# Insulation piercing connector for overhead taps

**Who needs it**
Utility and street-lighting crews branch a tap wire off a main on overhead lines. Stripping a live main is slow and risky. They need a single-use connector that makes contact through both jackets.

**Wires**
- Main: 8 to 1/0 AWG, conductor 3.3 to 9.5 mm, jacket 5.5 to 13.5 mm. It usually runs through uncut and sometimes ends here. Some mains are bare.
- Tap: 10 to 2 AWG, conductor 2.6 to 7.4 mm, jacket 4 to 10.5 mm. It ends here.
- Copper or aluminium, in any pairing of sizes.
- At least 75% of each conductor's section must remain.

**Electrical**
- 600 V, 130 A continuous, conductors at 90 °C; 4 kA for one second.
- UL 486B and ANSI C119.4.

**Fitting**
- The main may be live; the tap carries no load. The connector leaves no live metal of its own within the fitter's reach.
- Driven and removed with a 1/2 in six-point socket.
- No more than 75 N of hand force on a 150 mm wrench.
- Correct tightness without a torque tool.
- After light tightening (0.5 N m) it hangs on the main by itself and still has room for the largest tap.

**Environment**
- Hangs on its wires for years in sun, rain and daily heat cycles. Water must not reach the contacts.

**Size and mass, as supplied**
- At most 90 mm along the wires, 60 mm across them and 105 mm high.
- At most 150 g.

**Business**
- 200,000 a year.
- Factory cost of $2.50 or less, tooling aside.
- Processes and suppliers are open.

# The design

## What the wires and the wrench demand

The hand limit allows 75 N × 0.15 m = 11 N m. I set the tightening torque at 9 N m, which is 60 N at the hand. With a friction factor of 0.2, an M8 bolt then pulls 9 / (0.2 × 0.008) = 5.6 kN. With the bolt midway between the wires, each wire gets 2.8 kN.

The hard case is unequal wires. A 9.5 mm main beside a 2.6 mm tap differs by 6.9 mm, and both need full contact force.

## One bolt, and a jaw that rocks

| Choice | Alternative | Why it loses |
|---|---|---|
| One bolt between the wires | Two bolts in a row between them | A second 21.5 mm washer makes 78 mm into 100 mm; the limit is 90. A second M8 bolt, nut, washer and stop ring add 44 g to about 135 g; the limit is 150. |
| Upper jaw rocks under the washer | Jaws kept parallel | On a 1/0 main, the teeth stop up to 5.9 mm short of a 10 AWG tap. |
| Breakaway spacer under the tap side | Spring between the jaws | A spring holds both sides apart, so nothing grips the main. |
| Plastic head that shears | Metal shear head | It puts bare metal under the fitter's tool, and needs a cut groove. |

The channels lie 26 mm apart. The roof's ridge is an arc of 20 mm radius, and the bolt passes through a slot 17.6 mm long. I estimate that the worst pairs need 13.7° one way and 12.9° the other. Ribs on the upper jaw run in flared forks on the lower one, which allow 14° and stop twisting.

## Blades that carry current and bending

Four copper blades, two per jaw, reach from main to tap. Beside the innermost main teeth each is 2 × 8 mm. That makes 64 mm² together, or 130 / 64 = 2.0 A/mm².

They are also the jaws' beams. The moment at the bolt is at most 2.8 kN × 13 mm = 36 N m. At mid-length the blades are 11.9 mm deep. With hard copper yielding at about 320 MPa, two of them hold 2 × 2 × 11.9² / 4 × 320 = 45 N m when fully plastic. Only 2 × 2 × 11.9² / 6 × 320 = 30 N m of that is elastic, and hard copper relaxes in heat. How much they can take over as the nylon creeps must be worked out before release.

Tooth pitch is 2.0 mm for the main and 1.6 mm for the tap, so a thin wire lies in the V between the middle teeth and cannot slip through a gullet. The fork tops stop the jaws after 14 mm of travel, with 0.2 mm left between opposed tap teeth.

## Keeping water out and live metal in

A rubber seal covers each pair of blades. A skin about 0.5 mm thick at its thinnest lies over the teeth, and they come through only where a wire presses. Grease in the gullets is pumped to each puncture. A rim round each blade is squeezed from 1.5 to 1.2 mm in the mouth of its slot.

A sleeve on the lower jaw covers the bolt between the wires. Blade and bolt are 5 mm apart; at the mouths of the upper blade slots, at least 1.6 mm of that is nylon. Greased caps close the wire ends. A split rubber insert serves as the jacket of a bare main.

## Hanging on the main while the tap goes in

The fitter lifts out the main's cap and opens the bolt 3.5 turns, or 4.4 mm. The rear gap grows from 10.8 to 15.2 mm. He pulls out the insert and lays the main in from behind.

A plain bolt of 58 mm would leave the nut after six turns with no stop felt, and a jaw could fall from the line. So the bolt is longer, and a steel ring riveted to its tip meets the nut after 7.0 mm, or 5.6 turns. The hand limit's 11 N m pulls on the ring with 11 / (0.2 × 0.008) = 6.9 kN. The rivet's head, about 1 mm thick on a 5.5 mm spigot, shears at about π × 5.5 × 1 × 480 = 8.3 kN. With a friction factor under 0.17 it would give first, so the bolt's lubrication must be settled and the rivet tried at 11 N m.

The upper jaw's skirt stands on the spacer, so light tightening tips the jaw onto the main. On a 5.5 mm jacket it tips about 12.5°. The upper tap trough lies 10 mm inside the skirt's inner edge and 12 mm above it, so it comes down by 10 × sin 12.5° + 12 × (1 − cos 12.5°) = 2.4 mm, and the channel closes from 13.1 to about 10.7 mm. The lower seal and blades are sunk 2 mm into their jaw to keep that room.

The spacer's two 2.6 mm pins should shear at about 425 N. By the levers, 23 mm to the spacer and 13 mm to the main, that is 1.2 kN on the bolt, or about 2 N m.

## A head that measures the torque

The neck under the drive hex is a ring of 10.0 by 7.5 mm, with 134 mm³ in torsion. At 9 N m it carries 67 MPa, about the shear strength of glass-filled PBT. PBT takes up almost no water, whereas nylon's breaking torque would drift with the weather. A second hex under the neck remains for removal.

## Materials and processes at 200,000 a year

| Piece | Material | Process and what it asks |
|---|---|---|
| Upper jaw | PA6-GF30 V0 | Injection moulded; cap seats open upward, so no slides |
| Lower jaw | PA6-GF30 V0 | Injection moulded; one slide for the pin holes |
| Blade, 4 | Hard ETP copper, tinned for aluminium wires | Blanked from strip; one thickness, 0.3 mm roots, no tumbling |
| Seal, 2; insert | EPDM | Pressed in shut moulds |
| Bolt | 23MnB4, class 8.8, zinc flake | Cold headed with a spigot at the tip, thread rolled |
| Washer | C45, hardened, zinc flake | Pierced and blanked |
| Stop ring | C45, hardened, zinc flake | Pierced and blanked |
| Shear head | PBT-GF30 | Moulded over the bolt; a slide forms the bore |
| Spacer | PS, brittle | Injection moulded; pins along the pull |
| End cap, 2 | TPE, 55 Shore D | Injection moulded; even 1.5 mm wall |

The nut is bought: ISO 4032 M8. Over its whole hexagon it presses on its seat with 5.6 kN / 91 mm² = 62 MPa; its chamfer can begin at 11.6 mm diameter, so until the nylon settles the pressure may reach 110 MPa. An M6 nut would press with about 103 MPa even over its whole hexagon, too much for nylon that must hold for years.

The cost aim decides three things: one blade shape for four places, one seal for both jaws, and a plain washer on a moulded ridge instead of a spherical pair.

## Order of assembly

1. Mould the head over the bolt; press the nut into the lower jaw.
2. Press two blades into each jaw. An off-centre hump leaves a reversed blade 2 mm proud.
3. Grease the teeth and press the seals on.
4. Press in the spacer and lay in the insert.
5. Lower the upper jaw onto the spacer, add the washer and run the bolt in. Press the stop ring onto its tip from below and spread the spigot with an orbital riveter, against a pin in the shear head's bore.
6. Grease the caps and slide them down into their seats.

## Check against the brief

| Target | Verdict |
|---|---|
| Wire range, any pairing | Room met for the main: 15.2 mm to lay it in. Not shown for the tap: about 10.7 mm, only 0.2 mm to spare beside the thinnest main, which mouldings and rubber can use up; the lower seal's bed must be deeper. Contact on the extreme pairs to be tested |
| Bare mains | To be tested, above all on small sizes |
| 75% of conductor left | To be tested; estimate 84% at worst |
| 130 A, 90 °C, 4 kA | To be tested; 2.0 A/mm² in the blades |
| 600 V, UL 486B, ANSI C119.4 | To be tested |
| No live metal in reach | Met by layout: teeth under rubber, steel parts isolated |
| 1/2 in socket, on and off | Met: both hexes 12.7 mm |
| 75 N at the hand | Met at the nominal torque: 60 N; trial shots must show that no neck, even in frost, needs over 11 N m |
| Tightness without a tool | To be tested; trial shots set the bore |
| Hangs on the main at 0.5 N m | To be tested; the spacer may break from about 1 N m on the thinnest mains |
| Water kept from contacts | To be tested |
| Years of sun and heat cycles | To be tested; UV-resistant grades still have to be specified |
| 90 × 60 × 105 mm | Met: 78.4 × 51 × 91.6 mm |
| 150 g | Estimated at 135 g; to be weighed |
| $2.50 | Not costed; served by the shared parts and plain washer; suppliers' prices are needed before release |

These weak spots stay open:

- The nylon creeps under the washer and nut, and only the spring of jaws and blades follows. The washer touches the curved ridge along just 2 × 6.4 mm, so the ridge will flatten; the force then left has to be calculated. Heat cycling must confirm the contact force.
- An 8 AWG main is held only by rubber until the final tightening; the hanging test must include it.
- Rain can enter the bolt's slot; it runs past outside the seal rims.
- On the thinnest pair the bolt's tip, which is not live, stands about 13 mm out of the boss. Riveting breaks its zinc, so it may rust and needs a coat afterwards.

design.py (build123d, millimetres) builds the pieces and their assembly, and ends with product, the parts list, where each made piece names the folder of its shop programs. Its other words: bodies: what moves as one, the first standing still; joins: how the copies of a body hold; joints: a tree, each at 0 in the pose drawn; after: joints that move first; holds_by: the pair that keeps a setting, or hand, or load; stops: copies that meet at the end of a range; followers: pushed along until they touch; order: each copy with the way it comes from, and how far; show: about six seconds of the product at work; stands: false if it is held, hung or bolted down; comes_out: pulls right out; bends: pressed aside as the other moves; yearly: how many are made in a year; spec: the ratings, loads, sizes and flows of such a product; turn: leaves its place by turning; tools: tool points with their payload; fills: oil, gas, sand, potting or vacuum in a vessel, not drawn.

FILE: design.py
"""Single-bolt insulation piercing connector, 600 V: main 1/0 to 8 AWG, tap 2 to 10 AWG."""

from math import copysign, cos, radians, tan

from build123d import *


DRAFT, GUIDE_DRAFT, SKIRT_DRAFT = 1.0, 0.6, 1.5
WALL, CORNER_R = 3.2, 0.8

# Stack, from the foot of the boss. The wires run along x: the tap in front, the main behind.
LOWER_FACE, JAW_GAP = 29.5, 23.0
UPPER_FACE = LOWER_FACE + JAW_GAP
CHANNEL_Y = 13.0
BED = 2.0  # the lower seal and blades lie so far under the face, and the tap side stays open as the jaw rocks on the spacer
CLOSE = 12.0 + BED  # travel of the jaws
ROCK, ROCK_CLOSE = 14.0, 8.4 + BED  # their greatest tilt, and their travel on the most unequal pair of wires

# Blades. In a jaw z = 0 is its face, in a blade or seal the level of the seal's back; the teeth point to -z.
BLADE_X, BLADE_T, BLADE_L = 10.0, 2.0, 34.0
BACK_H, BACK_L, BLADE_END_H = 5.5, 27.0, 4.3
BELLY_H, BELLY_L, HEEL_H = 4.4, 12.0, 1.5  # the deep bridge bears most of the jaw's bending
HUMP_H, HUMP_Y, HUMP_FLANK = 7.5, (-3.5, 5.5), 1.5  # off centre, so that a blade seats only one way round
ROOT_R, BARB, BARB_Z = 0.3, 0.2, 3.1  # the barbs plough into the slot's ends
# Channel: y, tooth pitch, height of the deep roots, of the shallow ones, and of the four tips from the bolt outward.
MAIN = (CHANNEL_Y, 2.0, 1.7, 2.5, (5.1, 4.9, 4.9, 4.9))  # 8 to 1/0 AWG
TAP = (-CHANNEL_Y, 1.6, 2.4, 3.8, (5.4, 5.4, 5.4, 5.2))  # 10 to 2 AWG
ROOTS, TIP_H = MAIN[2:4] + TAP[2:4], max(TAP[4])

# Seals, alike at both channels
SEAL_L = 28.8
SEAL_W, SEAL_WEB, SEAL_HOLE = 40.0, 1.5, (12.2, 16.0)
CUSHION_L, CREST_L, CREST_H, SKIN, BELLY_COVER = 7.6, 4.4, 1.5, 0.4, 1.0
TROUGH_W, TROUGH_DEPTH, TROUGH_R = 10.0, 1.3, 4.0
MOUTH_GAP, MOUTH_H = 1.2, 2.8  # the slot's mouth, all round each blade
RIM_H, SEAL_GRIP = 1.9, 0.15  # the rim in it is squeezed so much from each side

# Upper jaw
UPPER_L, UPPER_W, UPPER_H, DECK_H = 41.0, 51.0, 13.0, 2.6
RIDGE_R, ROOF_SLOPE, EAVE_H, EAVE_Y = 20.0, 28.0, 4.9, 22.4
GABLE = [(19.2, DECK_H), (14.7, 5.6), (12.6, UPPER_H)]  # x, z
NOTCH_X, NOTCH_Y, NOTCH_H, NOTCH_SIZE = 9.0, 7.5, 8.5, 12.0
ROOM_L, ROOM_W = 33.4, 45.6  # takes the lower jaw
SKIRT_H = 18.0
LOOP_H = 25.4  # the loops keep a lip on both sides of their groove
POST_Y, POST_H, POST_TIP, LIP_H = 6.0, 16.0, 21.0, 7.0
RIB_X, RIB_W, RIB_H = 15.0, 2.2, 25.5  # guide ribs
BAY_L, SOCKET_W, SOCKET_H, BAY_Y = 12.4, 19.6, 8.5, (12.0, 19.5)
SLOT_W, SLOT_L = 8.7, 17.6  # lets the jaw rock on the bolt

# End caps and their seats
CAP_H, CAP_L, CAP_EDGE_R, CAP_DRAFT = 25.2, 20.8, 1.2, 0.5
CAP_W, CAP_WALL = 17.0, 1.5
CAP_DROP, SEAT_X = 10.4, 18.4  # the cap's axis under the jaw's face; the middle of its flange
FLANGE_T, FLANGE_RIM, FLANGE_FOOT, GROOVE_T = 1.65, 1.6, 1.0, 1.8
BEAD_L, BEAD_H, BEAD_DROP = 2.4, 0.6, LIP_H + 1.2  # grip a loop, or snap under the rear lip
BAR_T, BAR_L, BAR_H = 3.2, 22.5, 1.2
SEAT_PLAY, SEAT_BACK, SEAT_L, SEAT_TOP = 0.4, 16.2, 10.0, 5.0

# Lower jaw
LOWER_L, LOWER_W, LOWER_H = 33.0, 41.0, 18.5
LOWER_EAVE_Y, LOWER_EAVE_H = 18.7, 12.1  # the walls lean in, so that the skirt can rock past them
TURN_IN_H, LOWER_RIDGE_X = 4.5, 12.0  # the ends slope from here to the ridge
BOSS_R, BOSS_EDGE_R = 10.7, 3.0
HOLLOW_X, HOLLOW_Y, HOLLOW_H = 9.5, (2.0, 16.5), 10.5 + BED
LOWER_BAY_Y = (9.3, 15.0)
BED_PLAY, BED_DRAFT, LUG_L, LUG_Y = 0.2, 3.0, 14.6, 15.5  # the lug holds the spacer's pins
CORE_X, CORE_Y, CORE_D, CORE_H = 4.5, 6.7, 3.0, 7.5 + BED
FORK_BACK, FORK_X, FORK_W, FORK_H = 12.6, 14.7, 11.6, JAW_GAP - CLOSE
THROAT_W, THROAT_H = 2.5, 6.5
SLEEVE_D, SLEEVE_H, BORE_D = 11.8, FORK_H + SOCKET_H - 0.4, 8.4
NUT_SEAT, NUT_PLAY, NUT_RIB_D, NUT_CRUSH = 10.5 + BED, 0.2, 1.2, 0.2

# Breakaway spacer
SPACER_L, SPACER_H, SPACER_T, SPACER_R = 22.0, 10.2, 2.2, 1.5
ARCH_L, ARCH_H = 8.0, 6.8
DIMPLE_X, DIMPLE_D, DIMPLE_DEPTH, DIMPLE_DROP = 5.9, 1.2, 0.3, 4.0
PIN_X, PIN_D, PIN_L, PIN_DROP = 5.5, 2.6, 4.0, 8.2  # break pins
PIN_CRUSH = 0.1  # pressed into hexagon holes so much narrower
BLOCK_L, BLOCK_H, BLOCK_DROP = 3.0, 5.4, 7.1  # carry the pins up to the jaw's wall, so that they shear and don't bend
TONGUE_L, TONGUE_H, TONGUE_T, TONGUE_FOOT, LEAD_W, LEAD_H = 18.0, 6.5, 2.1, 3.0, 1.2, 1.8
SPACER_TOP, SPACER_Y = UPPER_FACE - SKIRT_H, ROOM_W / 2
STAND_OFF = SPACER_Y - LOWER_W / 2
PIN_Z = LOWER_FACE - SPACER_TOP + PIN_DROP  # in the lower jaw

# Bolt M8 x 1.25, ISO 4032 nut, washer
THREAD_D, PITCH, BOLT_L, THREAD_L, POINT = 8.0, 1.25, 64.3, 48.0, 0.6  # the length without the spigot
SPIGOT_D, SPIGOT_L, RING_D, RING_T, RING_PRESS = 5.5, 3.1, 12.0, 1.5, 0.02  # the ring on the spigot keeps the bolt in the nut
BOLT_AF, BOLT_HEAD_H, SHOULDER_D, SHOULDER_H, SHANK_R = 13.0, 4.8, 12.0, 1.6, 0.2
NUT_AF, NUT_H = 13.0, 6.8
WASHER_D, WASHER_BORE, WASHER_T = 21.5, 8.4, 2.0
WASHER_Z = UPPER_FACE + UPPER_H
HEAD_Z = WASHER_Z + WASHER_T

# Shear head; z = 0 is the bolt's shoulder
DRIVE_AF = 12.7  # takes a 1/2 in six-point socket
COLLAR_D, COLLAR_GAP, COLLAR_TOP, COLLAR_EDGE_R = 22.0, 0.1, 8.6, 0.5
NECK_Z, NECK_H, NECK_D = 14.3, 1.0, 10.0
HEAD_BORE = 7.5  # leaves a neck that shears at about 9 N m; the pin is sized by trial shots
HEAD_H, HEAD_CONE = 24.1, 4.0
STOP_D, STOP_T = 15.0, 0.9  # a thinner flange would not fill
PAD_D, PAD_H = 4.6, 0.5
HEAD_TURN = -6.0

# Bare-wire insert
INSERT_D, INSERT_WALL, INSERT_L, INSERT_MOUTH = 13.4, 1.5, 29.0, 3.0
FLARE_L, FLARE_ANGLE, KEEL_L, KEEL_H = 5.0, 38.0, 11.6, 19.0
INSERT_Z = LOWER_FACE + (JAW_GAP - BED) / 2


def lean(height, angle=DRAFT):
    return height * tan(radians(angle))


def mirrored(half):
    """A whole outline from its right half."""
    return half + [(-u, v) for u, v in reversed(half) if u]


def pocket(length, width, mouth, floor):
    """A drafted pocket with round inside corners, from z = mouth to z = floor."""
    with BuildPart() as cores:
        with BuildSketch(Plane.XY.offset(mouth)):
            Rectangle(length, width)
        extrude(amount=floor - mouth, taper=DRAFT)
        fillet(cores.edges().filter_by(lambda edge: abs(edge.center().Z - mouth) > 0.1), CORNER_R)
    return cores.part


def bays(span, apex):
    """Coring before and behind the bolt, up to one wall under a jaw's sloping back."""
    with BuildPart() as cores:
        with BuildSketch(), Locations((0, sum(span) / 2)):
            Rectangle(BAY_L, span[1] - span[0])
        extrude(amount=apex, taper=DRAFT)
        split(bisect_by=Plane(Location((0, 0, apex), (-ROOF_SLOPE, 0, 0))).offset(-WALL), keep=Keep.BOTTOM)
        fillet(cores.edges().filter_by_position(Axis.Z, 0.1, apex), CORNER_R)
        mirror(about=Plane.XZ)
    return cores.part


def blade_back():
    near, far = HUMP_Y
    end = [(BLADE_L / 2, 0), (BLADE_L / 2, BLADE_END_H), (BACK_L / 2, BACK_H)]
    hump = [(far + HUMP_FLANK, BACK_H), (far, HUMP_H), (near, HUMP_H), (near - HUMP_FLANK, BACK_H)]
    return end + hump + mirrored(end)[3:]


def tooth_row(y, pitch, root, vee, tips):
    """From the belly to the blade's end. A thin wire lies in the middle V; no gullet is wide enough to pass it."""
    heights = (vee, tips[0], root, tips[1], vee, tips[2], root, tips[3])
    side = copysign(1, y)
    teeth = [(y + side * (n / 2 - 2) * pitch, -height) for n, height in enumerate(heights)]
    return [(side * BELLY_L / 2, -BELLY_H), *teeth, (side * BLADE_L / 2, -HEEL_H)]


def blade_outline():
    """A bridge with four wedge teeth and a barb at each end."""
    barbs = mirrored([(BLADE_L / 2, BARB_Z), (BLADE_L / 2 + BARB, BARB_Z)])
    return tooth_row(*TAP)[::-1] + tooth_row(*MAIN) + barbs[:2] + blade_back()[1:-1] + barbs[2:]


def blade_slots():
    """Each has a wider mouth, which the seal's rim plugs."""
    with BuildPart() as slots:
        with BuildSketch(Plane.YZ.offset(BLADE_X)):
            Polygon(*blade_back(), align=None)
        extrude(amount=BLADE_T / 2, both=True)
        with BuildSketch(), Locations((BLADE_X, 0)):
            RectangleRounded(BLADE_T + 2 * MOUTH_GAP, BLADE_L + 2 * MOUTH_GAP, MOUTH_GAP)
        extrude(amount=MOUTH_H, taper=DRAFT)
        mirror(about=Plane.YZ)
    return slots.part


def cap_seats():
    """Four U-shaped openings, each with a groove for a cap's flange, open at the top."""
    with BuildPart() as seats:
        for x, length, rim, foot in ((SEAT_BACK + SEAT_L / 2, SEAT_L, 0, 0), (SEAT_X, GROOVE_T, FLANGE_RIM, FLANGE_FOOT)):
            with BuildPart() as seat:
                with BuildSketch(Plane.XY.offset(SEAT_TOP)), Locations((x, CHANNEL_Y)):
                    Rectangle(length, CAP_W + 2 * (rim + SEAT_PLAY))
                extrude(amount=-(SEAT_TOP + CAP_DROP + CAP_H / 2 + foot), taper=GUIDE_DRAFT)
                fillet(seat.edges().filter_by(Axis.X).group_by(Axis.Z)[0], CAP_W / 2 + rim - SEAT_PLAY)
        mirror(about=Plane.XZ)
        mirror(about=Plane.YZ)
    return seats.part


def fork_slots(end):
    """They flare from a throat near the wires' level to z = end, so that the guide ribs slide and rock in them."""
    run = end + THROAT_H
    with BuildPart() as slots:
        with BuildSketch(Plane((FORK_X, 0, -THROAT_H), x_dir=(0, 1, 0), z_dir=(1, 0, lean(copysign(1, run))))):
            Polygon(*mirrored([(THROAT_W / 2, 0), (THROAT_W / 2 + lean(abs(run), ROCK + 0.5), run)]), align=None)
        extrude(amount=LOWER_L / 2 - FORK_BACK, dir=(1, 0, 0))
        mirror(about=Plane.YZ)
    return slots.part


def seal_bed():
    """Sunk into the lower jaw's face, between the forks and round the lug, with a way out for each wire."""
    with BuildPart() as bed:
        with BuildSketch():
            Rectangle(SEAL_L + 2 * BED_PLAY, 2 * LOWER_W)
            with GridLocations(0, 2 * CHANNEL_Y, 1, 2):
                Rectangle(2 * LOWER_L, TROUGH_W)
            with GridLocations(LOWER_L / 2 + FORK_BACK, 0, 2, 1):
                Rectangle(LOWER_L / 2 - FORK_BACK, FORK_W, mode=Mode.SUBTRACT)
            with Locations((0, -LUG_Y)):
                Rectangle(LUG_L, LOWER_W, align=(Align.CENTER, Align.MAX), mode=Mode.SUBTRACT)
        extrude(amount=BED, taper=BED_DRAFT)
    return bed.part


def blade_pockets():
    """In a seal's back, closed by a skin. Grease fills the gullets, and the wire pumps it out where the teeth come through."""
    end, reach = BLADE_L / 2 - SEAL_GRIP, 1.5 * MAIN[1] + SEAL_GRIP
    with BuildPart() as pockets:
        with BuildSketch(Plane.YZ.offset(BLADE_X)):
            Polygon(*mirrored([(end, RIM_H), (end, -HEEL_H), (CHANNEL_Y + reach, -TIP_H), (CHANNEL_Y - reach, -TIP_H),
                               (BELLY_L / 2, -BELLY_H)]), align=None)
        extrude(amount=BLADE_T / 2 - SEAL_GRIP, both=True)
        mirror(about=Plane.YZ)
    return pockets.part


def make_upper_jaw():
    apex = UPPER_H + RIDGE_R * (1 / cos(radians(ROOF_SLOPE)) - 1)
    with BuildPart() as jaw:
        # Roof: the washer rocks on its ridge
        with BuildSketch(Plane.YZ) as roof:
            ledge = [(EAVE_Y, EAVE_H), (lean(apex - EAVE_H, 90 - ROOF_SLOPE), EAVE_H)]
            Polygon(*mirrored([(UPPER_W / 2, DECK_H), *ledge, (0, apex)]), align=None)
            fillet(roof.vertices().sort_by(Axis.Y)[-1], RIDGE_R)
        extrude(amount=UPPER_L / 2, both=True)
        with BuildSketch(Plane.XZ):
            Polygon(*mirrored(GABLE + [(0, apex)]), align=None)
        extrude(amount=UPPER_W, both=True, mode=Mode.INTERSECT)
        with GridLocations(2 * NOTCH_X + NOTCH_SIZE, 2 * NOTCH_Y + NOTCH_SIZE, 2, 2):
            add(pocket(NOTCH_SIZE, NOTCH_SIZE, UPPER_H, NOTCH_H), mode=Mode.SUBTRACT)
        with BuildSketch(Plane.XY.offset(DECK_H)), GridLocations(2 * SEAT_X - GROOVE_T + SEAT_L, 2 * CHANNEL_Y, 2, 2):
            Rectangle(SEAT_L, BAR_L + SEAT_PLAY)  # beds for the caps' bars
        extrude(amount=EAVE_H, taper=-DRAFT, mode=Mode.SUBTRACT)
        # Skirt, end plates and rear lip; the main is laid in under the lip
        with BuildPart():
            with BuildSketch(Plane.XY.offset(DECK_H)):
                RectangleRounded(UPPER_L, UPPER_W, 1.5 * CORNER_R)
            extrude(amount=-DECK_H - LOOP_H - 1, taper=SKIRT_DRAFT)
            with BuildSketch(Plane.YZ):
                with BuildLine():
                    loop = ThreePointArc((-UPPER_W / 2, -SKIRT_H), (-CHANNEL_Y, -LOOP_H), (-RIB_W, -POST_TIP))
                    Polyline(loop @ 1, (RIB_W, -POST_TIP), (RIB_W, -POST_H), (POST_Y, -POST_H), (POST_Y, -LIP_H),
                             (UPPER_W, -LIP_H), (UPPER_W, UPPER_H), (-UPPER_W / 2, UPPER_H), loop @ 0)
                make_face()
            extrude(amount=UPPER_L, both=True, mode=Mode.INTERSECT)
        with BuildSketch():
            Rectangle(ROOM_L, ROOM_W)
        extrude(amount=-LOOP_H - 1, taper=-GUIDE_DRAFT, mode=Mode.SUBTRACT)
        with BuildSketch(Plane.XY.offset(-SKIRT_H)):
            Rectangle(ROOM_L + 2 * lean(SKIRT_H, GUIDE_DRAFT), 2 * UPPER_W)
        extrude(amount=-LOOP_H, taper=-GUIDE_DRAFT, mode=Mode.SUBTRACT)
        add(cap_seats(), mode=Mode.SUBTRACT)
        # Guide ribs
        with BuildSketch(), GridLocations(RIB_X + SEAT_X, 0, 2, 1):
            Rectangle(SEAT_X - RIB_X, RIB_W)
        extrude(amount=-RIB_H, taper=GUIDE_DRAFT)
        # Socket for the sleeve, and the bolt's slot
        add(pocket(BAY_L, SOCKET_W, 0, SOCKET_H), mode=Mode.SUBTRACT)
        with BuildSketch(Plane.XY.offset(UPPER_H)):
            SlotOverall(SLOT_L, SLOT_W, rotation=90)
        extrude(amount=SOCKET_H - UPPER_H, taper=DRAFT, mode=Mode.SUBTRACT)
        # Coring and blade slots
        add(bays(BAY_Y, apex), mode=Mode.SUBTRACT)
        add(blade_slots(), mode=Mode.SUBTRACT)
    return jaw.part


def make_lower_jaw():
    apex = LOWER_EAVE_H + lean(LOWER_EAVE_Y, ROOF_SLOPE)
    with BuildPart() as jaw:
        with BuildSketch(Plane.YZ):
            Polygon(*mirrored([(LOWER_W / 2, 0), (LOWER_EAVE_Y, LOWER_EAVE_H), (0, apex)]), align=None)
        extrude(amount=LOWER_L, both=True)
        with BuildSketch(Plane.XZ):
            Polygon(*mirrored([(LOWER_L / 2, 0), (LOWER_L / 2 - lean(TURN_IN_H), TURN_IN_H), (LOWER_RIDGE_X, LOWER_H)]), align=None)
        extrude(amount=LOWER_W, both=True, mode=Mode.INTERSECT)
        fillet(jaw.edges().filter_by_position(Axis.Z, 0.1, LOWER_EAVE_H - 0.1).filter_by(Axis.Y, reverse=True), CORNER_R)
        # Hollows under the blades
        with GridLocations(2 * HOLLOW_X + NOTCH_SIZE, sum(HOLLOW_Y), 2, 2):
            add(pocket(NOTCH_SIZE, HOLLOW_Y[1] - HOLLOW_Y[0], LOWER_H, HOLLOW_H), mode=Mode.SUBTRACT)
        # Hexagon boss
        with BuildSketch(Plane.XY.offset(HOLLOW_H)) as boss:
            RegularPolygon(BOSS_R, 6)
            fillet(boss.vertices(), BOSS_EDGE_R)
        extrude(amount=LOWER_FACE - HOLLOW_H, taper=GUIDE_DRAFT)
        # The seal's bed, blade slots and coring
        add([seal_bed(), Pos(0, 0, BED) * blade_slots()], mode=Mode.SUBTRACT)
        add(bays(LOWER_BAY_Y, apex), mode=Mode.SUBTRACT)
        with BuildSketch(), GridLocations(2 * CORE_X, 2 * CORE_Y, 2, 2):
            Circle(CORE_D / 2)
        extrude(amount=CORE_H, taper=DRAFT, mode=Mode.SUBTRACT)
        # Guide forks; with no wire in, their tops stop the jaws before the teeth meet
        with BuildSketch(), GridLocations(LOWER_L / 2 + FORK_BACK, 0, 2, 1):
            Rectangle(LOWER_L / 2 - FORK_BACK, FORK_W)
        extrude(amount=-FORK_H, taper=GUIDE_DRAFT)
        add([fork_slots(LOWER_EAVE_H), fork_slots(-FORK_H - 1)], mode=Mode.SUBTRACT)
        # Sleeve: it insulates the bolt. The bore is narrowest at the nut's seat
        with BuildSketch(Plane.XY.offset(BED)):
            Circle(SLEEVE_D / 2)
        extrude(amount=-BED - SLEEVE_H, taper=GUIDE_DRAFT)
        with BuildSketch(Plane.XY.offset(NUT_SEAT)):
            Circle(BORE_D / 2)
        extrude(amount=-NUT_SEAT - SLEEVE_H, taper=-GUIDE_DRAFT, mode=Mode.SUBTRACT)
        # Pocket for an ISO 4032 M8 nut, which crushes three ribs as it is pressed in
        with BuildSketch(Plane.XY.offset(NUT_SEAT)):
            RegularPolygon((NUT_AF + NUT_PLAY) / 2, 6, major_radius=False)
        extrude(amount=LOWER_FACE, taper=-GUIDE_DRAFT, mode=Mode.SUBTRACT)
        with BuildSketch(Plane.XY.offset(NUT_SEAT)), PolarLocations((NUT_AF + NUT_RIB_D) / 2 - NUT_CRUSH, 3, start_angle=90):
            Circle(NUT_RIB_D / 2)
        extrude(amount=NUT_H, taper=GUIDE_DRAFT)
        # Holes for the spacer's pins
        with BuildSketch(Plane.XZ.offset(LOWER_W / 2)), Locations((PIN_X, PIN_Z), (-PIN_X, PIN_Z)):
            RegularPolygon((PIN_D - PIN_CRUSH) / 2, 6, major_radius=False, rotation=30)
        extrude(amount=-PIN_L - 0.3, taper=GUIDE_DRAFT, mode=Mode.SUBTRACT)
    return jaw.part


def make_blade():
    with BuildPart() as blade:
        with BuildSketch(Plane.YZ) as outline:
            Polygon(*blade_outline(), align=None)
            fillet(outline.vertices().filter_by(lambda v: -v.Y in ROOTS), ROOT_R)
        extrude(amount=BLADE_T / 2, both=True)
    return blade.part


def make_seal():
    floor, edge = TIP_H + SKIN, CHANNEL_Y + TROUGH_W / 2
    peak = floor + TROUGH_DEPTH
    crest = [(SEAL_W / 2, peak - SEAL_W / 2 + edge), (edge, peak), (CHANNEL_Y, floor), (edge - TROUGH_W, peak),
             (BELLY_L / 2 - BELLY_COVER / 2, BELLY_H + BELLY_COVER)]
    with BuildPart() as seal:
        # A cushion over each blade, and on it a narrow crest; their V troughs steer the wires onto the teeth
        for length, drop in ((CUSHION_L, CREST_H), (CREST_L, 0)):
            with BuildSketch(Plane.YZ.offset(BLADE_X)) as profile:
                Polygon(*mirrored([(SEAL_W / 2, 0)] + [(y, drop - height) for y, height in crest]), align=None)
                fillet(profile.vertices().filter_by(lambda v: abs(v.X) == CHANNEL_Y), TROUGH_R)
            extrude(amount=length / 2, both=True)
        # The rim seals the blade in its slot
        with BuildSketch(), Locations((BLADE_X, 0)):
            rim = MOUTH_GAP + SEAL_GRIP
            RectangleRounded(BLADE_T + 2 * rim, BLADE_L + 2 * rim, rim)
        extrude(amount=RIM_H)
        chamfer(seal.edges().group_by(Axis.Z)[-1], 2 * SEAL_GRIP)
        mirror(about=Plane.YZ)
        with BuildSketch():
            Rectangle(SEAL_L, SEAL_W)
        extrude(amount=-SEAL_WEB)
        with BuildSketch():
            SlotOverall(SEAL_HOLE[1], SEAL_HOLE[0], rotation=90)
            with GridLocations(SEAL_L, 0, 2, 1):
                Rectangle(SEAL_L - 2 * FORK_BACK + 0.4, FORK_W + 1)
            with GridLocations(0, SEAL_W, 1, 2):  # clears the lug either way round
                Rectangle(LUG_L + 2 * BED_PLAY, SEAL_W - 2 * (LUG_Y - BED_PLAY))
        extrude(amount=-peak, mode=Mode.SUBTRACT)
        add(blade_pockets(), mode=Mode.SUBTRACT)
    return seal.part


def make_end_cap():
    top, flange_w = CAP_DROP + DECK_H, CAP_W + 2 * FLANGE_RIM
    with BuildPart() as cap:
        # Flange, tapered like its groove, with a bead on each edge
        with BuildSketch(Plane.YZ):
            SlotOverall(CAP_H + 2 * FLANGE_FOOT, flange_w, rotation=90)
            Rectangle(flange_w, top, align=(Align.CENTER, Align.MIN))
            with Locations((0, CAP_DROP - BEAD_DROP)):
                edge = flange_w / 2
                Polygon(*mirrored([(edge, -BEAD_L / 2), (edge + BEAD_H, -BEAD_L / 8), (edge + BEAD_H, BEAD_L / 8),
                                   (edge, BEAD_L / 2)]), align=None)
        extrude(amount=FLANGE_T, both=True)
        with BuildSketch(Plane.XY.offset(top)):
            Rectangle(FLANGE_T, 2 * flange_w)
        extrude(amount=-2 * CAP_H, taper=GUIDE_DRAFT, mode=Mode.INTERSECT)
        with BuildSketch(Plane.YZ):
            SlotOverall(CAP_H, CAP_W, rotation=90)
        extrude(amount=CAP_L, taper=CAP_DRAFT)
        fillet(cap.edges().group_by(Axis.X)[-1], CAP_EDGE_R)
        # The head fills the top of the seat, and its bar lies on the jaw's deck
        with BuildSketch(Plane.YZ), Locations((0, top)):
            Rectangle(CAP_W, CAP_W / 2, align=(Align.CENTER, Align.MAX))
        extrude(amount=BAR_T - FLANGE_T / 2)
        with BuildSketch(Plane.YZ.offset(-FLANGE_T / 2)), Locations((0, top)):
            RectangleRounded(BAR_L, BAR_H, 0.4, align=(Align.CENTER, Align.MIN))
        extrude(amount=BAR_T)
        with BuildSketch(Plane.YZ.offset(-FLANGE_T / 2)):
            SlotOverall(CAP_H - 2 * CAP_WALL, CAP_W - 2 * CAP_WALL, rotation=90)
        extrude(amount=CAP_L + FLANGE_T / 2 - CAP_WALL, taper=CAP_DRAFT, mode=Mode.SUBTRACT)
    return cap.part


def make_spacer():
    """The skirt stands on its top edge, z = 0, and holds the tap side open until the two pins shear."""
    wall = Plane((0, STAND_OFF, LOWER_FACE - SPACER_TOP), z_dir=(0, LOWER_EAVE_H, LOWER_W / 2 - LOWER_EAVE_Y))
    with BuildPart() as spacer:
        with BuildSketch(Plane.XZ) as face:
            Rectangle(SPACER_L, SPACER_H, align=(Align.CENTER, Align.MAX))
            with Locations((0, -SPACER_H)):
                Rectangle(ARCH_L, 2 * ARCH_H, mode=Mode.SUBTRACT)
            fillet(face.vertices().group_by(Axis.Y)[0], SPACER_R)
            fillet(face.vertices().group_by(Axis.Y)[-2], SPACER_R / 3)
        extrude(amount=SPACER_T)
        fillet(spacer.edges().group_by(Axis.Y)[0], 0.4)
        with BuildSketch(Plane.XZ.offset(SPACER_T)), Locations((DIMPLE_X, -DIMPLE_DROP), (-DIMPLE_X, -DIMPLE_DROP)):
            Circle(DIMPLE_D / 2)
        extrude(amount=-DIMPLE_DEPTH, mode=Mode.SUBTRACT)
        # Blocks up to the lower jaw's leaning wall, and the pins on them
        with BuildSketch(Plane.XZ), Locations((PIN_X, -BLOCK_DROP), (-PIN_X, -BLOCK_DROP)):
            RectangleRounded(BLOCK_L, BLOCK_H, 1.5 * CORNER_R)
        extrude(amount=-2 * STAND_OFF, taper=GUIDE_DRAFT)
        split(bisect_by=wall, keep=Keep.BOTTOM)
        with BuildSketch(Plane.XZ.offset(-STAND_OFF)), Locations((PIN_X, -PIN_DROP), (-PIN_X, -PIN_DROP)):
            Circle(PIN_D / 2)
        extrude(amount=-PIN_L, taper=GUIDE_DRAFT)
        chamfer(spacer.edges().group_by(Axis.Y)[-1], 0.3)
        # The tongue keeps the spacer from tipping, and stays behind the skirt when the bolt is opened; its chamfer leads the skirt on
        with BuildSketch(Plane.YZ):
            Polygon((0, -TONGUE_FOOT), (TONGUE_T, -TONGUE_FOOT), (TONGUE_T, TONGUE_H), (LEAD_W, TONGUE_H),
                    (0, TONGUE_H - LEAD_H), align=None)
        extrude(amount=TONGUE_L / 2, both=True)
    return spacer.part


def make_bolt():
    """The shoulder bears on the washer, and lets the shear head close under the hexagon."""
    with BuildPart() as bolt:
        with BuildSketch():
            Circle(THREAD_D / 2)
        extrude(amount=-BOLT_L)
        chamfer(bolt.edges().sort_by(Axis.Z)[0], POINT)
        with BuildSketch():
            Circle(SHOULDER_D / 2)
        extrude(amount=SHOULDER_H)
        fillet(bolt.edges().filter_by(GeomType.CIRCLE).group_by(Axis.Z)[-2].sort_by(SortBy.RADIUS)[0], SHANK_R)
        with BuildSketch(Plane.XY.offset(SHOULDER_H)):
            RegularPolygon(BOLT_AF / 2, 6, major_radius=False)
        extrude(amount=BOLT_HEAD_H)
        # Spigot, drawn before its end is riveted over the stop ring
        with BuildSketch(Plane.XY.offset(-BOLT_L)):
            Circle(SPIGOT_D / 2)
        extrude(amount=-SPIGOT_L)
    return bolt.part


def make_shear_head():
    collar, neck, stop, flat = COLLAR_D / 2, NECK_D / 2, STOP_D / 2, DRIVE_AF / 2
    stop_z, flank = NECK_Z + NECK_H, lean(stop - neck, HEAD_CONE)
    with BuildPart() as head:
        # Drive hex over the neck, removal hex under it
        for bottom, top in ((COLLAR_TOP, NECK_Z), (stop_z + STOP_T / 2, HEAD_H)):
            with BuildSketch(Plane.XY.offset(bottom)):
                RegularPolygon(flat, 6, major_radius=False, rotation=30)
            extrude(amount=top - bottom)
        with BuildSketch(Plane.XZ):
            Polygon((flat - 0.2, HEAD_H), (collar, HEAD_H - lean(collar - flat, 25)), (collar, HEAD_H), align=None)
            Polygon((neck, NECK_Z), (collar, NECK_Z - lean(collar - neck, HEAD_CONE)), (collar, NECK_Z), align=None)
        revolve(mode=Mode.SUBTRACT)
        # Collar, neck, and the flange that keeps the socket off the lower hex
        with BuildSketch(Plane.XZ) as rings:
            crown = COLLAR_TOP + lean(collar - neck, HEAD_CONE)
            Polygon((0, COLLAR_GAP), (neck, COLLAR_GAP), (collar, COLLAR_GAP + crown - COLLAR_TOP), (collar, COLLAR_TOP),
                    (neck, crown), (neck, stop_z), (stop, stop_z + flank), (stop, stop_z + STOP_T),
                    (neck, stop_z + STOP_T + flank), (0, stop_z + STOP_T + flank), align=None)
            fillet(rings.vertices().group_by(Axis.X)[-1], COLLAR_EDGE_R)
        revolve()
        with BuildSketch(Plane.YZ.offset(collar + PAD_H)), Locations((0, (COLLAR_GAP + COLLAR_TOP) / 2)):
            Circle(PAD_D / 2)
        extrude(amount=-2 * PAD_H, taper=-10)
        with BuildSketch(Plane.XY.offset(COLLAR_TOP)):
            Circle(HEAD_BORE / 2 - lean(NECK_Z - COLLAR_TOP, GUIDE_DRAFT))
        extrude(amount=HEAD_H, taper=-GUIDE_DRAFT, mode=Mode.SUBTRACT)
        add(make_bolt(), mode=Mode.SUBTRACT)
    return head.part


def make_washer():
    with BuildPart() as washer:
        with BuildSketch():
            Circle(WASHER_D / 2)
            Circle(WASHER_BORE / 2, mode=Mode.SUBTRACT)
        extrude(amount=WASHER_T)
    return washer.part


def make_stop_ring():
    """It meets the nut when the bolt is opened, so that no jaw can fall."""
    with BuildPart() as ring:
        with BuildSketch():
            Circle(RING_D / 2)
            Circle((SPIGOT_D - RING_PRESS) / 2, mode=Mode.SUBTRACT)
        extrude(amount=-RING_T)
    return ring.part


def make_nut():
    with BuildPart() as nut:
        with BuildSketch():
            RegularPolygon(NUT_AF / 2, 6, major_radius=False)
            Circle(THREAD_D / 2, mode=Mode.SUBTRACT)
        extrude(amount=NUT_H)
    return nut.part


def make_insert():
    """A split sleeve that stands in for the jacket of a bare main. Its flared lips lead the wire in, and pull it out."""
    bore = INSERT_D / 2 - INSERT_WALL
    with BuildPart() as insert:
        with BuildSketch(Plane.YZ):
            Circle(INSERT_D / 2)
            Circle(bore, mode=Mode.SUBTRACT)
            with Locations(Location((bore, INSERT_MOUTH / 2), FLARE_ANGLE)):
                Rectangle(FLARE_L, INSERT_WALL, align=Align.MIN)
                Rectangle(FLARE_L, FLARE_L, align=(Align.MIN, Align.MAX), mode=Mode.SUBTRACT)
            Circle(bore, mode=Mode.SUBTRACT)
            Rectangle(INSERT_D, INSERT_MOUTH, align=(Align.MIN, Align.CENTER), mode=Mode.SUBTRACT)
            split(bisect_by=Plane.XZ, keep=Keep.BOTTOM)
            mirror(about=Plane.XZ)
        extrude(amount=INSERT_L / 2, both=True)
        # Keels between the seals' cushions keep it from sliding out endwise
        with BuildSketch(Plane.YZ):
            Rectangle(INSERT_WALL, KEEL_H)
            Circle(bore + INSERT_WALL / 2, mode=Mode.SUBTRACT)
        extrude(amount=KEEL_L / 2, both=True)
    return insert.part


if __name__ == "__main__":
    lower = Location((0, 0, LOWER_FACE), (0, 180, 0))
    bed = lower * Pos(0, 0, BED)
    upper = Location((0, 0, UPPER_FACE))
    drive = Location((0, 0, HEAD_Z), (0, 0, HEAD_TURN))
    blade, seal, cap = make_blade(), make_seal(), make_end_cap()
    assembly = Compound(children=[
        lower * make_lower_jaw(),  # Lower jaw-1
        upper * make_upper_jaw(),  # Upper jaw-1
        *[jaw * Pos(x, 0, 0) * blade for jaw in (bed, upper) for x in (-BLADE_X, BLADE_X)],  # Blade
        *[jaw * seal for jaw in (bed, upper)],  # Seal
        lower * Pos(0, 0, NUT_SEAT) * make_nut(),  # Nut-1
        Location((0, 0, WASHER_Z)) * make_washer(),  # Washer-1
        drive * make_bolt(),  # Bolt-1
        drive * Pos(0, 0, -BOLT_L) * make_stop_ring(),  # Stop ring-1
        drive * make_shear_head(),  # Shear head-1
        Location((0, -SPACER_Y, SPACER_TOP)) * make_spacer(),  # Spacer-1
        upper * Location((-SEAT_X, -CHANNEL_Y, -CAP_DROP), (0, 0, 180)) * cap,  # End cap-1
        upper * Location((SEAT_X, CHANNEL_Y, -CAP_DROP)) * cap,  # End cap-2
        Location((0, CHANNEL_Y, INSERT_Z)) * make_insert(),  # Bare-wire insert-1
    ])

UP, DOWN = [0, 0, 1], [0, 0, -1]
OPEN = LOWER_FACE - NUT_SEAT - NUT_H - (HEAD_Z - BOLT_L)  # the stop ring meets the nut
TURN = 360 / PITCH  # degrees of the bolt to a millimetre of the jaws
SPACER_OUT, INSERT_OUT, CAP_OUT = 12, 30, 30
LAY_IN = -3.5 * 360  # the bolt, opened for the main to be laid in
SPACER_FREE = -5.5 * 360  # and so far that the skirt clears the spacer's tongue
CLEARED = {"spacer": SPACER_OUT, "insert": INSERT_OUT}
product = {
    "name": "Insulation piercing connector",
    "yearly": 200000,
    "pieces": {
        "Upper jaw": {"folder": "upper_jaw", "material": "PA6-GF30 V0", "finish": "#1e1c1c plastic"},
        "Lower jaw": {"folder": "lower_jaw", "material": "PA6-GF30 V0", "finish": "#1e1c1c plastic"},
        "Blade": {"folder": "blade", "material": "copper ETP", "finish": "tin"},
        "Seal": {"folder": "seal", "material": "rubber EPDM", "finish": "black rubber"},
        "Nut": {"bought": "ISO4032 M8"},
        "Washer": {"folder": "washer", "material": "steel C45", "finish": "zinc steel"},
        "Stop ring": {"folder": "stop_ring", "material": "steel C45", "finish": "zinc steel"},
        "Bolt": {"folder": "bolt", "material": "bolt steel 23MnB4", "finish": "zinc steel",
                 "threads": [{"male": True, "d": THREAD_D, "pitch": PITCH, "from": [0, 0, THREAD_L - BOLT_L], "to": [0, 0, -BOLT_L]}]},
        "Shear head": {"folder": "shear_head", "material": "PBT-GF30", "finish": "#66626a plastic"},
        "Spacer": {"folder": "spacer", "material": "PS", "finish": "#f0283c plastic"},
        "End cap": {"folder": "end_cap", "material": "TPE", "finish": "#1e1c1c plastic"},  # hard grade, 55 Shore D
        "Bare-wire insert": {"folder": "insert", "material": "rubber EPDM", "finish": "blue rubber"},
    },
    "bodies": {
        "upper": ["Upper jaw-1", "Blade-3", "Blade-4", "Seal-2"],
        "lower": ["Lower jaw-1", "Blade-1", "Blade-2", "Seal-1", "Nut-1"],
        "bolt": ["Bolt-1", "Shear head-1", "Washer-1", "Stop ring-1"],
        "spacer": ["Spacer-1"], "tap cap": ["End cap-1"], "main cap": ["End cap-2"], "insert": ["Bare-wire insert-1"],
    },
    "joins": [
        ["Nut-1", "Lower jaw-1", "press"], ["Shear head-1", "Bolt-1", "overmould"], ["Stop ring-1", "Bolt-1", "press"],
        *[[f"Blade-{n}", "Lower jaw-1" if n < 3 else "Upper jaw-1", "press"] for n in (1, 2, 3, 4)],
        *[["Seal-1" if n < 3 else "Seal-2", f"Blade-{n}", "press"] for n in (1, 2, 3, 4)],
        ["Seal-1", "Lower jaw-1", "press"], ["Seal-2", "Upper jaw-1", "press"],
    ],
    "joints": [
        # The full tilt is there when clamping; as supplied the jaws tilt 10 degrees, and less when opened
        {"name": "jaw", "type": "turn-slide", "on": "upper", "moves": "lower", "at": [0, 0, LOWER_FACE + THROAT_H], "axis": UP,
         "about": [1, 0, 0], "range": {"slide": [-OPEN, CLOSE], "turn": [-ROCK, ROCK]}, "after": {**CLEARED, "bolt": ROCK_CLOSE * TURN}},
        {"name": "bolt", "type": "screw", "on": "lower", "moves": "bolt", "at": [0, 0, HEAD_Z], "axis": DOWN, "pitch": PITCH,
         "range": [-OPEN * TURN, CLOSE * TURN], "after": CLEARED},
        {"name": "spacer", "type": "slide", "on": "lower", "moves": "spacer", "at": [0, -SPACER_Y, SPACER_TOP - PIN_DROP],
         "axis": [0, -1, 0], "range": [0, SPACER_OUT], "comes_out": True, "after": {"bolt": SPACER_FREE},
         "holds_by": ["Spacer-1", "Lower jaw-1"]},
        {"name": "insert", "type": "slide", "on": "lower", "moves": "insert", "at": [0, CHANNEL_Y, INSERT_Z],
         "axis": [0, 1, 0], "range": [0, INSERT_OUT], "comes_out": True, "after": {"bolt": LAY_IN}},
        *[{"name": cap, "type": "slide", "on": "upper", "moves": cap, "at": [side * SEAT_X, side * CHANNEL_Y, UPPER_FACE],
           "axis": UP, "range": [0, CAP_OUT], "comes_out": True} for cap, side in (("tap cap", -1), ("main cap", 1))],
    ],
    # The lower jaw hangs on the bolt, whose washer bears on the roof
    "followers": [{"joint": "jaw.slide", "between": ["Washer-1", "Upper jaw-1"], "toward": -1}],
    # The crests press on each other beside thin wires, and the insert folds as it is pulled out over them
    "bends": [["Seal-1", "Seal-2"], ["Bare-wire insert-1", "Seal-1"]],
    "stops": [{"joint": "jaw.slide", "at": CLOSE, "between": ["Upper jaw-1", "Lower jaw-1"]},
              {"joint": "bolt", "at": -OPEN * TURN, "between": ["Stop ring-1", "Nut-1"]}],
    "order": [
        {"put": ["Lower jaw-1"]},
        {"put": ["Nut-1"], "from": DOWN, "travel": 25},
        {"put": ["Blade-1", "Blade-2"], "from": UP, "travel": 30},
        {"put": ["Seal-1"], "from": UP, "travel": 25},
        {"put": ["Spacer-1"], "from": [0, -1, 0], "travel": 10},
        {"put": ["Bare-wire insert-1"], "from": UP, "travel": 25},
        {"group": "top", "steps": [{"put": ["Upper jaw-1"]}, {"put": ["Blade-3", "Blade-4"], "from": DOWN, "travel": 35},
                                   {"put": ["Seal-2"], "from": DOWN, "travel": 30}]},
        {"put": ["@top"], "from": UP, "travel": 30},
        {"put": ["Washer-1"], "from": UP, "travel": 10},
        {"group": "drive", "steps": [{"put": ["Bolt-1"]}, {"put": ["Shear head-1"], "from": UP, "travel": 10}]},
        {"put": ["@drive"], "from": UP, "travel": 70},
        {"put": ["Stop ring-1"], "from": DOWN, "travel": 15},
        {"put": ["End cap-1", "End cap-2"], "from": UP, "travel": 35},
    ],
    "show": [
        {"move": {"main cap": CAP_OUT}, "seconds": 0.8},
        {"move": {"bolt": SPACER_FREE}, "seconds": 1.4, "steady": True},
        {"move": CLEARED, "seconds": 0.7},
        {"move": {"bolt": 10.5 * 360}, "seconds": 3.5, "steady": True},
    ],
    "fills": [{"in": copy, "of": "silicone grease", "litres": litres}
              for copy, litres in (("End cap-1", 0.0045), ("End cap-2", 0.0045), ("Seal-1", 0.00009), ("Seal-2", 0.00009))],
    "stands": False,
    "spec": {
        "size": [76, 51, 94], "volts": 600, "hz": 60,
        "grams": 135, "amps": 130, "ka": 4, "watts_lost": 0.5, "ip": 54,
        "mates": [["Shear head-1", "1/2 in hex socket"], ["Blade-1", "main conductor 8 to 1/0 AWG"], ["Blade-2", "tap conductor 10 to 2 AWG"]],
        "swap": {"pull": [0, -1, 0], "grip": "Upper jaw-1", "release": "bolt", "live": True, "tools": True},
        "work": [{"drive": "bolt", "by": "hand", "out": "jaw.slide", "travel": 11, "newtons": 5600}],
        "loads": [{"joint": "bolt", "newton_metres": 9}],
    },
}
